A maker of small turbomolecular pumps, about 110 l/s, needs a housing body for its air-cooled model. The body is the pump's base. It holds the motor and both bearings in line under the rotor, closes the lower end of the vacuum space, leads the pumped gas to the backing pump and gives the motor's heat to fan air. Service staff change the lower bearing from below and pry the casing off its seal. Neither pump-down nor venting may drive gas through a bearing. The gases are not corrosive.

The neighbours are fixed:
- Stainless casing: bore 110 H7, four M6 threads on a 126 mm circle, screwed from below. The stator stack stands 12 mm inside it, on a ring 90 to 108 mm across.
- Bearing carriers, seating faces 61 mm apart: upper 50 mm, four M3 on 57; lower 57 mm, fit 13 mm long, four M3 on 38.
- Steel motor stator: 48 t6, entering from above.
- Bottom cover: 80 mm, with its own O-ring, four M3 on 70.
- Foreline stub: bore 24.5 mm, four M3 on 40.
- Motor socket: two M4, 28 mm apart.
- Vent valve: G1/8.
- On the lower end: feet, four M5 on 122; fan bracket, four M5 on 90.

| Target | Value |
| --- | --- |
| Yearly volume | 1,000 |
| Diameter | 155 mm at most |
| Height below casing joint | 95 mm at most |
| Mass | 2.5 kg at most |
| Body temperature | 60 °C at most, with 30 W in and air at 35 °C |
| Bearing and motor seats | in line within 0.03 mm |
| Exhaust passage | 200 mm² at least |
| Pressure | 0.01 mbar inside, 1 bar outside |
| Helium leak | 1×10⁻⁷ mbar·l/s at most |
| Bake-out | 120 °C |
| Hand load | 300 N on any outer edge, no lasting bend |

---

**Three jobs in one wall**

The same wall has to keep air out, carry heat to the fan's air and hold two bearings and a motor in line. The heat target allows a rise of 25 K at 30 W. The casing joint sets the width: 6.6 mm clearance holes on a 126 mm circle reach 132.6 mm, and 2.7 mm of metal outside them makes 138 mm.

I measure heights from the rotor end, where the stator stack stands. The casing joint is at 12 mm and the cover end at 96 mm, so 84 mm lies below the joint.

**One piece, cut from bar**

A turned core with a finned sleeve would save chips. But the foreline port would cross the joint between them and need a second seal, and the heat would cross it too. A casting would be nearer to shape, but its pores are a leak risk in a wall that is cut into from both sides. At 1,000 a year I choose wrought bar, aluminium 6061-T6. The body weighs 2.1 kg; in steel the same shape would weigh 2.1 × 7.9 / 2.7 = 6.1 kg. The 138 mm cleans up from 139.7 mm bar.

**Fins along the air, not round the body**

Turned rings would be the quickest fins. Four grooves 8 mm wide and 19 mm deep would give about the same area, but they lie across air that comes from the lower end, and they block the casing screws. I mill slots along the axis instead: 8 mm wide, 19 mm deep and 56 mm long, at 15°. The fins between them are 5.1 mm thick at the root and 10 mm at the tip.

The 22 slots give 22 × (2 × 19 + 8) × 56 = 57,000 mm², and the fin tips bring it to about 0.070 m². The heat target then needs 30 / (0.070 × 25) = 17 W/m²K. I estimate 23 W/m²K from air at 2 m/s, which means a rise of about 19 K.

A turned groove 6 mm high parts the fins from the collar. An 8 mm cutter needs 4 mm of it to finish the flanks, and its floor lies 1 mm below the slot roots.

**Letting the casing screws in**

The M6 screws go in from below, where the fins are. Cutting the fins back to 116 mm diameter would clear the heads, but slots 8 mm deep have only about half the area. So four slots are widened to 13 mm next to the collar, and a 10 mm screw head enters from the side. There is 41.5 mm above the collar for a screw 36 mm long overall. The key reaches it along the rest of the 8 mm slot.

The widening stops at 55 mm radius, where the fin beside it is 4.0 mm thick. For 300 N on the fin's end corner I let the load spread at 45°, so the working width equals the lever: 6 × 300 / 4.0² = 113 MPa, against a yield of about 240 MPa. Widened down to the slot root, the fin would be 2.7 mm thick and reach about 250 MPa.

**Where the gas leaves**

A ring channel 12 mm wide, between 64 and 88 mm diameter, gathers the gas round the hub. The simplest port would sit on the collar, straight into the channel. But its seal groove is 34.8 mm across and the collar is 22 mm high. A collar tall enough would bring the body to about 97 mm below the joint, over the limit, or take 13 mm off the fins.

The port therefore sits among the fins. It takes a solid sector between slots three pitches apart, because two more slots would cut into its bore. The nearest slot corner stays 3.2 mm from the bore.

A drilling no wider than the channel would pass only 113 mm². I mill an arched duct upward from the channel instead, with 471 mm², the same as the 24.5 mm port. The tightest place is where the duct turns into the port: a slanting section 24.5 mm wide and 14.3 mm deep on average, or 350 mm².

**Ways round the bearings**

Each room beside a bearing gets its own path to the exhaust.
- The 6 mm hole for the motor leads joins the rotor end of the motor room to the channel. The leads cross the channel to the socket on the collar.
- A 5 mm hole joins the room's other end to the port.
- A 7 mm drilling rises from the channel to a 3.3 mm cross drilling, which opens into the room under the cover, on the cover's side of the lower carrier's fit.

The cross drilling is plugged outside by an M4 screw on a bonded seal, on a slot's flat root. The vent valve opens into the channel.

**Bores in line, with a shrunk motor between them**

From the rotor end the bores step down: 50 mm for the upper carrier, 48 mm for the stator, 44 mm for its windings. The stator passes the carrier seat on its way in. The lower carrier's 57 mm bore can only be cut from the other end, behind a 6 mm web.

The stator is gripped over 20 mm, starting 15 mm beyond the carrier seat, so that the squeeze stays away from that seat. The metal outside the grip is solid out to the neck or slot roots, except at the duct and the 7 mm drilling. A t6 stator in an H7 bore is 0.029 to 0.070 mm tight. Warming to 60 °C takes off about 0.023 mm, which leaves the loosest pair 0.006 mm, and flattened roughness can use that up. Bake-out takes off about 0.058 mm and can free it, so it is also bonded. The bond must be chosen, and its strength worked out, to carry the motor's torque alone at 120 °C.

**Joints**

Screws pull the port, socket and cover joints to metal contact, so groove depth sets the squeeze there. The casing's 2.65 mm O-ring sits round the 109.95 mm spigot with 2.0 mm of room, about 24%. The port's groove is 2.0 mm deep for the same cord, and the socket's is 1.35 mm for a 1.8 mm cord. Two notches in the collar's joint face take a lever. O-rings, screws, plug and vent valve are bought.

**Cutting and fitting**

The bar is turned from both ends. The channel and duct are then milled from the rotor end, and the slots, screw reliefs and side drillings are cut in one indexed clamping, so the pitch doesn't depend on reclamping. The lower carrier's bore is finished last, after the cuts around it, and located from the collar that was turned with the upper seat. The outside is anodised grey; bores, threads and seal faces are masked.

In the pump, the warmed body takes the stator first, then the leads and socket, bearings, shaft and carriers, and the rotor. Cover and feet follow. The unit is turned upright for the stator stack and casing, and then gets its stub, vent valve and fan.

**Verdict on the targets**

- Volume: 1,000 a year suits turning and milling from bar; not costed.
- Diameter: met, 138 mm.
- Height below the joint: met, 84 mm.
- Mass: met, 2.1 kg.
- Body temperature: to be tested; about 54 °C estimated with air at 2 m/s.
- Seats in line: toleranced at 0.02 mm; to be measured on finished bodies.
- Exhaust passage: met, 350 mm² at the tightest place.
- No gas driven through a bearing: not shown. The pressure across each bearing in pump-down and venting must be worked out from the rooms' volumes and the drillings, with the leads in their hole.
- Lower bearing changed from below: met, the 57 mm carrier comes out through the 80 mm cover recess.
- Pressure and leak: to be tested. The thinnest wall between vacuum and air is 3.0 mm, over the cross drilling.
- Bake-out: to be tested. The spigot outgrows a stainless casing by about 0.07 mm, and its play is 0.03 to 0.10 mm, so the tightest pairs press together until they cool.
- Hand load: met by estimate, 113 MPa.

I accept some weak spots. Nearly half of the turned cylinder becomes chips. The lower seat is cut in a different clamping from the upper one, so its alignment rests on locating the collar well. The upper carrier's M3 holes are blind inside the vacuum and need vented screws.

One need is missed, and I don't accept that: the casing must stay on when the rotor crashes, because a casing that breaks loose can hurt someone. The crash torque goes through the four casing screws, and the model doesn't yet give their strength class. Before release, the class must be worked out from that torque and proven by crashing a rotor at full speed.

design.py (build123d, millimetres) builds the pieces and their assembly, and ends with product, the parts list, where each made piece names the folder of its shop programs. Its other words: bodies: what moves as one, the first standing still; order: each copy with the way it comes from, and how far; part_of: the larger machine; yearly: how many are made in a year; spec: the ratings, loads, sizes and flows of such a product; tolerances: datums, sizes and fits that matter, by piece.

FILE: design.py
"""Finned housing body of a 110 l/s turbomolecular pump, standing on its rotor end."""
from collections import namedtuple
from math import radians, tan

from build123d import *


# Turned outside
BODY_D = 138
CASING_BORE, SPIGOT_PLAY = 110, 0.05  # the casing's bore is H7
SPIGOT_D, SPIGOT_H = CASING_BORE - SPIGOT_PLAY, 12  # centres the casing and carries the stator stack
COLLAR_H = 22
NECK_H = 6  # groove between collar and fins, where the slot cutter runs out
NECK_D = 98
FIN_H = 56
COLLAR_Z, COLLAR_TOP = SPIGOT_H + COLLAR_H / 2, SPIGOT_H + COLLAR_H
FIN_FOOT = COLLAR_TOP + NECK_H
HEIGHT = FIN_FOOT + FIN_H
GLAND_D, GLAND_Z, GLAND_W = 106, 4.5, 3.6  # casing seal, O-ring ISO 3601 103 x 2.65
PRY_COUNT, PRY_W, PRY_DEPTH, PRY_R = 2, 12, 2, 61  # notches to lever the casing off its O-ring
EDGE = 0.4
BREAK = 0.2  # small edge breaks are cut or tumbled, and drawn sharp
LEAD_IN, LEAD_IN_ANGLE = 2, 15  # on the lower carrier's bore; also on spigot, upper seat and motor bore
FLARE = 2 * LEAD_IN * tan(radians(LEAD_IN_ANGLE))
WALL = 3  # the least between vacuum and air
COAXIAL, SPIGOT_COAXIAL = 0.02, 0.05  # the fitted bores, and the spigot, to the upper seat
SEAL_BAND, FINE_RA = 0.05, 1.6  # plus or minus on the seal grooves' floors; finish of fits and seal faces

# Cover end; depths from the end face
# The cover seals on the ledge with an O-ring ISO 3601 60.05 x 1.78, in a groove 60 to 65.2 of its own face
RECESS_D, RECESS_DEPTH = 80, 7
BORE_D, BORE_DEPTH = 57, 27  # H7, centres the lower bearing carrier between shoulder and cross drilling
FLOOR_D, FLOOR_DEPTH = 51, 30  # that carrier is screwed down on this floor, square to the bore within 0.005
SHAFT_D, LIP_D = 10, 12

# Rotor end; depths from the spigot's face
HUB_D, HUB_DEPTH = 64, 5
SEAT_D, SEAT_DEPTH = 50, 15  # H7, centres the upper bearing carrier
FREE_DEPTH = 28  # room for end windings and leads, which keeps the stator's grip away from that seat
MOTOR_D, MOTOR_DEPTH = 48, 50  # H7, a t6 stator is shrunk in and bonded against the shoulder
WINDING_D, WINDING_DEPTH = 44, 60
CHANNEL_D, CHANNEL_DEPTH = 88, 28  # exhaust channel round the hub
CHANNEL_R, CHANNEL_W = (CHANNEL_D + HUB_D) / 4, (CHANNEL_D - HUB_D) / 2
WEB = HEIGHT - FLOOR_DEPTH - WINDING_DEPTH

# Foreline port, for a DN25 stub with a square flange and ISO 4017 M3 screws, which a spanner reaches behind its rim
PORT_ANGLE, PORT_Z = 270, FIN_FOOT + 24
FLAT_R, FLAT_H = 66, 38
PORT_D = 24.5
PORT_DEPTH = 33
PORT_SEAL = 26.5, 34.8, 2  # groove's inside, outside and depth, O-ring ISO 3601 26.5 x 2.65
DUCT_ARC = 45  # a duct of the port's area leads from the channel up to the port's axis

# Drillings that pump out and vent the rooms of motor and cover, so that no gas crosses a bearing
BLEED_D, BLEED_Z = 5, WINDING_DEPTH - 4  # from the port into the motor's room
BYPASS_D, BYPASS_R, BYPASS_TIP = 7, 37, 140  # from the channel up to the cross drilling
BYPASS_POINT = BYPASS_D / 2 / tan(radians(BYPASS_TIP / 2))
CROSS_D, CROSS_ANGLE = 3.3, 157.5  # into the bore; plugged outside by an ISO 4762 M4 on a bonded seal
CROSS_Z = HEIGHT - RECESS_DEPTH - WALL - CROSS_D / 2

# Back of the collar
VENT_SEAT_D, VENT_SEAT_R = 17.2, 68  # vent valve's port into the channel, ISO 1179-1 G1/8
SOCKET_ANGLE, SOCKET_D, SOCKET_SCREWS = 90, 10, 28  # flat for the motor's hermetic socket
SOCKET_SEAL = 12.5, 18.3, 1.35  # O-ring ISO 3601 12.5 x 1.8
WIRE_D = 6  # the motor leads pass the hub in line with the socket

# Cooling slots; the two that would cross the port are left out
PITCH, SLOT_W, ROOT_R = 15, 8, 50
SLOT_ANGLES = [(PORT_ANGLE + (k + 0.5) * PITCH) % 360 for k in range(1, 360 // PITCH - 1)]

# Four M6 casing screws go in from the side, through widened slots
CASING_PCD, CASING_HOLE, CASING_ANGLE = 126, 6.6, 37.5  # ISO 273 medium
RELIEF_ANGLES = [CASING_ANGLE + 90 * k for k in range(4)]
RELIEF_W, RELIEF_H, RELIEF_Z, RELIEF_R = 13, 37, FIN_FOOT + 17, 4
RELIEF_ROOT_R = 55  # clears the screw's head and leaves the fins' roots whole

# Tapped holes, ISO metric coarse but for the vent
# Blind ones are drawn without the drill's point
Tap = namedtuple("Tap", "thread drill countersink thread_depth drill_depth")
END_TAP = Tap(5, 4.2, 6, 8, 11)
SMALL_TAP = Tap(3, 2.5, 3.4, 6, 8)
PORT_TAP = Tap(3, 2.5, 3.5, 8, 10)  # the thread bears below the seal groove
FLOOR_TAP = Tap(3, 2.5, 3.8, WEB + 1, WEB + 2)
SOCKET_TAP = Tap(4, 3.3, 4.4, 9, 12)
PLUG_TAP = Tap(4, CROSS_D, 4.4, 8.5, ROOT_R - BORE_D / 2 + 1)  # in a slot's flat root
VENT_TAP = Tap(9.728, 8.8, 10, 10, VENT_SEAT_R - CHANNEL_D / 2 + 1)  # ISO 228 G1/8
FOOT_PCD, BRACKET_PCD = 122, 90
LEDGE_PCD = 70  # cover screws, outside the cover's O-ring
FLOOR_PCD, FLOOR_ANGLE = 38, 82.5
PORT_PCD, PORT_SCREW_ANGLE = 40, 45
HUB_PCD = 57  # vented screws of the upper bearing carrier


def side(angle, radius, z):
    """A plane that faces outward, with its y along the body's axis."""
    out = Vector(1, 0, 0).rotate(Axis.Z, angle)
    return Plane(out * radius + Vector(0, 0, z), x_dir=out.rotate(Axis.Z, 90), z_dir=out)


PORT = side(PORT_ANGLE, FLAT_R, PORT_Z)
SOCKET = side(SOCKET_ANGLE, FLAT_R, COLLAR_Z)
VENT_SEAT = side(CROSS_ANGLE, VENT_SEAT_R, COLLAR_Z)
PLUG_SEAT = side(CROSS_ANGLE, ROOT_R, CROSS_Z)


def tapped_holes(thread, drill, countersink, thread_depth, drill_depth):
    CounterSinkHole(thread / 2, countersink / 2, thread_depth, 90)
    Hole(drill / 2, drill_depth)


def make_housing_body():
    with BuildPart() as body:
        # Turned blank: spigot, collar, neck and fin drum
        with BuildSketch(Plane.XZ) as section:
            Polygon(
                (CHANNEL_D / 2, 0), ((SPIGOT_D - FLARE) / 2, 0), (SPIGOT_D / 2, LEAD_IN), (SPIGOT_D / 2, SPIGOT_H),
                (BODY_D / 2, SPIGOT_H), (BODY_D / 2, HEIGHT),
                (RECESS_D / 2, HEIGHT), (RECESS_D / 2, HEIGHT - RECESS_DEPTH),
                ((BORE_D + FLARE) / 2, HEIGHT - RECESS_DEPTH), (BORE_D / 2, HEIGHT - RECESS_DEPTH - LEAD_IN),
                (BORE_D / 2, HEIGHT - BORE_DEPTH), (SHAFT_D / 2, HEIGHT - BORE_DEPTH),
                (SHAFT_D / 2, WINDING_DEPTH), (WINDING_D / 2, WINDING_DEPTH),
                (WINDING_D / 2, MOTOR_DEPTH), (MOTOR_D / 2, MOTOR_DEPTH), (MOTOR_D / 2, FREE_DEPTH + LEAD_IN),
                ((MOTOR_D + FLARE) / 2, FREE_DEPTH), ((MOTOR_D + FLARE) / 2, SEAT_DEPTH + LEAD_IN),
                (SEAT_D / 2, SEAT_DEPTH), (SEAT_D / 2, HUB_DEPTH + LEAD_IN),
                ((SEAT_D + FLARE) / 2, HUB_DEPTH), (CHANNEL_D / 2, HUB_DEPTH), align=None)
            for d, z, width in ((NECK_D, COLLAR_TOP, NECK_H), (GLAND_D, GLAND_Z, GLAND_W)):
                with Locations((d / 2, z)):
                    Rectangle(BODY_D / 2, width, align=Align.MIN, mode=Mode.SUBTRACT)
            rims = [(CHANNEL_D, 0), (BODY_D, SPIGOT_H), (BODY_D, COLLAR_TOP), (BODY_D, FIN_FOOT), (BODY_D, HEIGHT),
                    (RECESS_D, HEIGHT)]
            chamfer([section.vertices().sort_by_distance((d / 2, z, 0))[0] for d, z in rims], EDGE)
        revolve(axis=Axis.Z)

        # Sunk floor with a lip round the shaft hole
        with BuildSketch(Plane.XY.offset(HEIGHT - FLOOR_DEPTH)):
            Circle(FLOOR_D / 2)
            Circle(LIP_D / 2, mode=Mode.SUBTRACT)
        extrude(amount=FLOOR_DEPTH, mode=Mode.SUBTRACT)

        # Cooling slots and screw reliefs
        with BuildSketch(*[side(a, ROOT_R, FIN_FOOT + FIN_H / 2) for a in SLOT_ANGLES]):
            Rectangle(SLOT_W, FIN_H + NECK_H)
        extrude(amount=BODY_D / 2 - ROOT_R + 1, mode=Mode.SUBTRACT)
        with BuildSketch(*[side(a, RELIEF_ROOT_R, RELIEF_Z) for a in RELIEF_ANGLES]):
            RectangleRounded(RELIEF_W, RELIEF_H, RELIEF_R)
        extrude(amount=BODY_D / 2 - RELIEF_ROOT_R + 1, mode=Mode.SUBTRACT)

        # Port and socket: flats, seal grooves, bores, screws and the hole for the leads
        for seat, flat_h, (seal_id, seal_od, seal_depth), bore, depth in (
                (PORT, FLAT_H, PORT_SEAL, PORT_D, PORT_DEPTH),
                (SOCKET, COLLAR_H, SOCKET_SEAL, SOCKET_D, FLAT_R - CHANNEL_R)):
            with BuildSketch(seat):
                Rectangle(BODY_D, flat_h)
            extrude(amount=BODY_D / 2 - FLAT_R + 1, mode=Mode.SUBTRACT)
            with BuildSketch(seat):
                Circle(seal_od / 2)
                Circle(seal_id / 2, mode=Mode.SUBTRACT)
            extrude(amount=-seal_depth, mode=Mode.SUBTRACT)
            with Locations(seat):
                Hole(bore / 2, depth)
        with Locations(PORT), PolarLocations(PORT_PCD / 2, 4, PORT_SCREW_ANGLE):
            tapped_holes(*PORT_TAP)
        with Locations(SOCKET), PolarLocations(SOCKET_SCREWS / 2, 2):
            tapped_holes(*SOCKET_TAP)
        with Locations(SOCKET):
            Hole(WIRE_D / 2, FLAT_R)

        # Exhaust channel and its duct to the port
        with BuildSketch():
            Circle(CHANNEL_D / 2)
            Circle(HUB_D / 2, mode=Mode.SUBTRACT)
        extrude(amount=CHANNEL_DEPTH, mode=Mode.SUBTRACT)
        with BuildSketch():
            with BuildLine(mode=Mode.PRIVATE):
                duct = CenterArc((0, 0), CHANNEL_R, PORT_ANGLE - DUCT_ARC / 2, DUCT_ARC)
            SlotArc(duct, CHANNEL_W)
        extrude(amount=PORT_Z, dir=(0, 0, 1), mode=Mode.SUBTRACT)

        # Gas drillings round the bearings, and the vent port
        with Locations(side(PORT_ANGLE, FLAT_R, BLEED_Z)):
            Hole(BLEED_D / 2, FLAT_R)
        with Locations(-Plane.XY), PolarLocations(BYPASS_R, 1, -CROSS_ANGLE):
            Hole(BYPASS_D / 2, CROSS_Z)
        with Locations((0, 0, CROSS_Z + BYPASS_POINT / 2)), PolarLocations(BYPASS_R, 1, CROSS_ANGLE):
            Cone(BYPASS_D / 2, 0, BYPASS_POINT, mode=Mode.SUBTRACT)
        with Locations(PLUG_SEAT):
            tapped_holes(*PLUG_TAP)
        with BuildSketch(VENT_SEAT):
            Circle(VENT_SEAT_D / 2)
        extrude(amount=BODY_D / 2 - VENT_SEAT_R + 1, mode=Mode.SUBTRACT)
        with Locations(VENT_SEAT):
            tapped_holes(*VENT_TAP)

        # Pry notches in the collar's joint face
        with BuildSketch(Plane.XY.offset(SPIGOT_H)), PolarLocations(BODY_D / 2, PRY_COUNT):
            SlotOverall(BODY_D - 2 * PRY_R, PRY_W)
        extrude(amount=PRY_DEPTH, mode=Mode.SUBTRACT)

        # Holes for feet, fan bracket, cover, bearing carriers and casing screws
        for pcd, depth, angle, tap in ((FOOT_PCD, 0, 0, END_TAP), (BRACKET_PCD, 0, 0, END_TAP),
                                       (LEDGE_PCD, RECESS_DEPTH, CASING_ANGLE, SMALL_TAP),
                                       (FLOOR_PCD, FLOOR_DEPTH, FLOOR_ANGLE, FLOOR_TAP)):
            with Locations((0, 0, HEIGHT - depth)), PolarLocations(pcd / 2, 4, angle):
                tapped_holes(*tap)
        from_below = -Plane.XY
        with Locations(from_below.offset(-HUB_DEPTH)), PolarLocations(HUB_PCD / 2, 4):
            tapped_holes(*SMALL_TAP)
        with Locations(from_below.offset(-SPIGOT_H)), PolarLocations(CASING_PCD / 2, 4, -CASING_ANGLE):
            CounterSinkHole(CASING_HOLE / 2, CASING_HOLE / 2 + EDGE, COLLAR_H, 90)
    return body.part


if __name__ == "__main__":
    housing_body = make_housing_body()
    assembly = Compound(children=[
        Location((0, 0, 0)) * housing_body,  # Housing body-1
    ])

fin_tip = side(CASING_ANGLE + PITCH / 2, BODY_D / 2, FIN_FOOT + 5)
upper_seat = [SEAT_D / 2, 0, (HUB_DEPTH + SEAT_DEPTH) / 2]
product = {
    "name": "Turbomolecular pump housing body",
    "yearly": 1000,
    "part_of": "turbomolecular pump",
    # Bores, seal faces and threads are masked; the bead blast before anodising is left out
    "pieces": {"Housing body": {"folder": "housing_body", "material": "aluminium 6061-T6",
                                "finish": "grey anodised aluminium", "inside": "aluminium"}},
    "bodies": {"frame": ["Housing body-1"]},
    "order": [{"put": ["Housing body-1"]}],
    # Fits and seal faces, from the casing's joint face and the upper carrier's seat
    "tolerances": {"Housing body": {
        "general": "ISO 2768-mK",
        "datums": [[0, -CASING_PCD / 2, SPIGOT_H], upper_seat],
        "features": [
            {"at": upper_seat, "size": "H7", "ra": FINE_RA},
            *[{"at": [0, 0, z], "d": d, "size": "H7", "position": COAXIAL, "ra": FINE_RA}
              for d, z in ((MOTOR_D, MOTOR_DEPTH - LEAD_IN), (BORE_D, HEIGHT - BORE_DEPTH + LEAD_IN))],
            {"at": [0, 0, SPIGOT_H - LEAD_IN], "d": SPIGOT_D, "size": "js7", "position": SPIGOT_COAXIAL},
            {"at": [0, 0, GLAND_Z + GLAND_W / 2], "d": GLAND_D, "size": [-SEAL_BAND, SEAL_BAND], "ra": FINE_RA},
            *[{"at": list(seat.from_local_coords(((inner + outer) / 4, 0, -depth))), "place": SEAL_BAND, "ra": FINE_RA}
              for seat, (inner, outer, depth) in ((PORT, PORT_SEAL), (SOCKET, SOCKET_SEAL))]]}},
    "spec": {
        "size": [BODY_D, BODY_D, HEIGHT], "grams": 2100,
        "vacuum": ["Housing body-1"], "mbar": 0.01, "bake_c": 120, "range_c": [5, 60],
        "mates": [["Housing body-1", f"PCD {PORT_PCD}", [0, -FLAT_R, PORT_Z], [0, -1, 0]],
                  ["Housing body-1", f"PCD {CASING_PCD}", [0, 0, SPIGOT_H], [0, 0, -1]],
                  ["Housing body-1", f"PCD {LEDGE_PCD}", [0, 0, HEIGHT - RECESS_DEPTH], [0, 0, 1]],
                  ["Housing body-1", f"PCD {BRACKET_PCD}", [0, 0, HEIGHT], [0, 0, 1]],
                  ["Housing body-1", f"PCD {FOOT_PCD}", [0, 0, HEIGHT], [0, 0, 1]],
                  ["Housing body-1", f"PCD {FLOOR_PCD}", [0, 0, HEIGHT - FLOOR_DEPTH], [0, 0, 1]],
                  ["Housing body-1", f"PCD {HUB_PCD}", [0, 0, HUB_DEPTH], [0, 0, -1]],
                  ["Housing body-1", f"stator bore {MOTOR_D} H7", [0, 0, MOTOR_DEPTH], [0, 0, -1]],
                  ["Housing body-1", f"holes {SOCKET_SCREWS}", list(SOCKET.origin), list(SOCKET.z_dir)],
                  ["Housing body-1", "G1/8", list(VENT_SEAT.origin), list(VENT_SEAT.z_dir)],
                  ["Housing body-1", "M4", list(PLUG_SEAT.origin), list(PLUG_SEAT.z_dir)]],
        # A hand's full force across the foot of a relieved fin
        "loads": [{"on": "Housing body-1", "newtons": 300, "at": list(fin_tip.origin), "way": list(fin_tip.x_dir)}],
        "flows": [{"of": "vacuum", "in": start, "out": [0, 2 - FLAT_R, PORT_Z], "bore": bore}
                  for start, bore in (([0, CHANNEL_R, HUB_DEPTH + 2], CHANNEL_W), ([0, 0, BLEED_Z], BLEED_D),
                                      ([0, 0, CROSS_Z], CROSS_D))],
    },
}
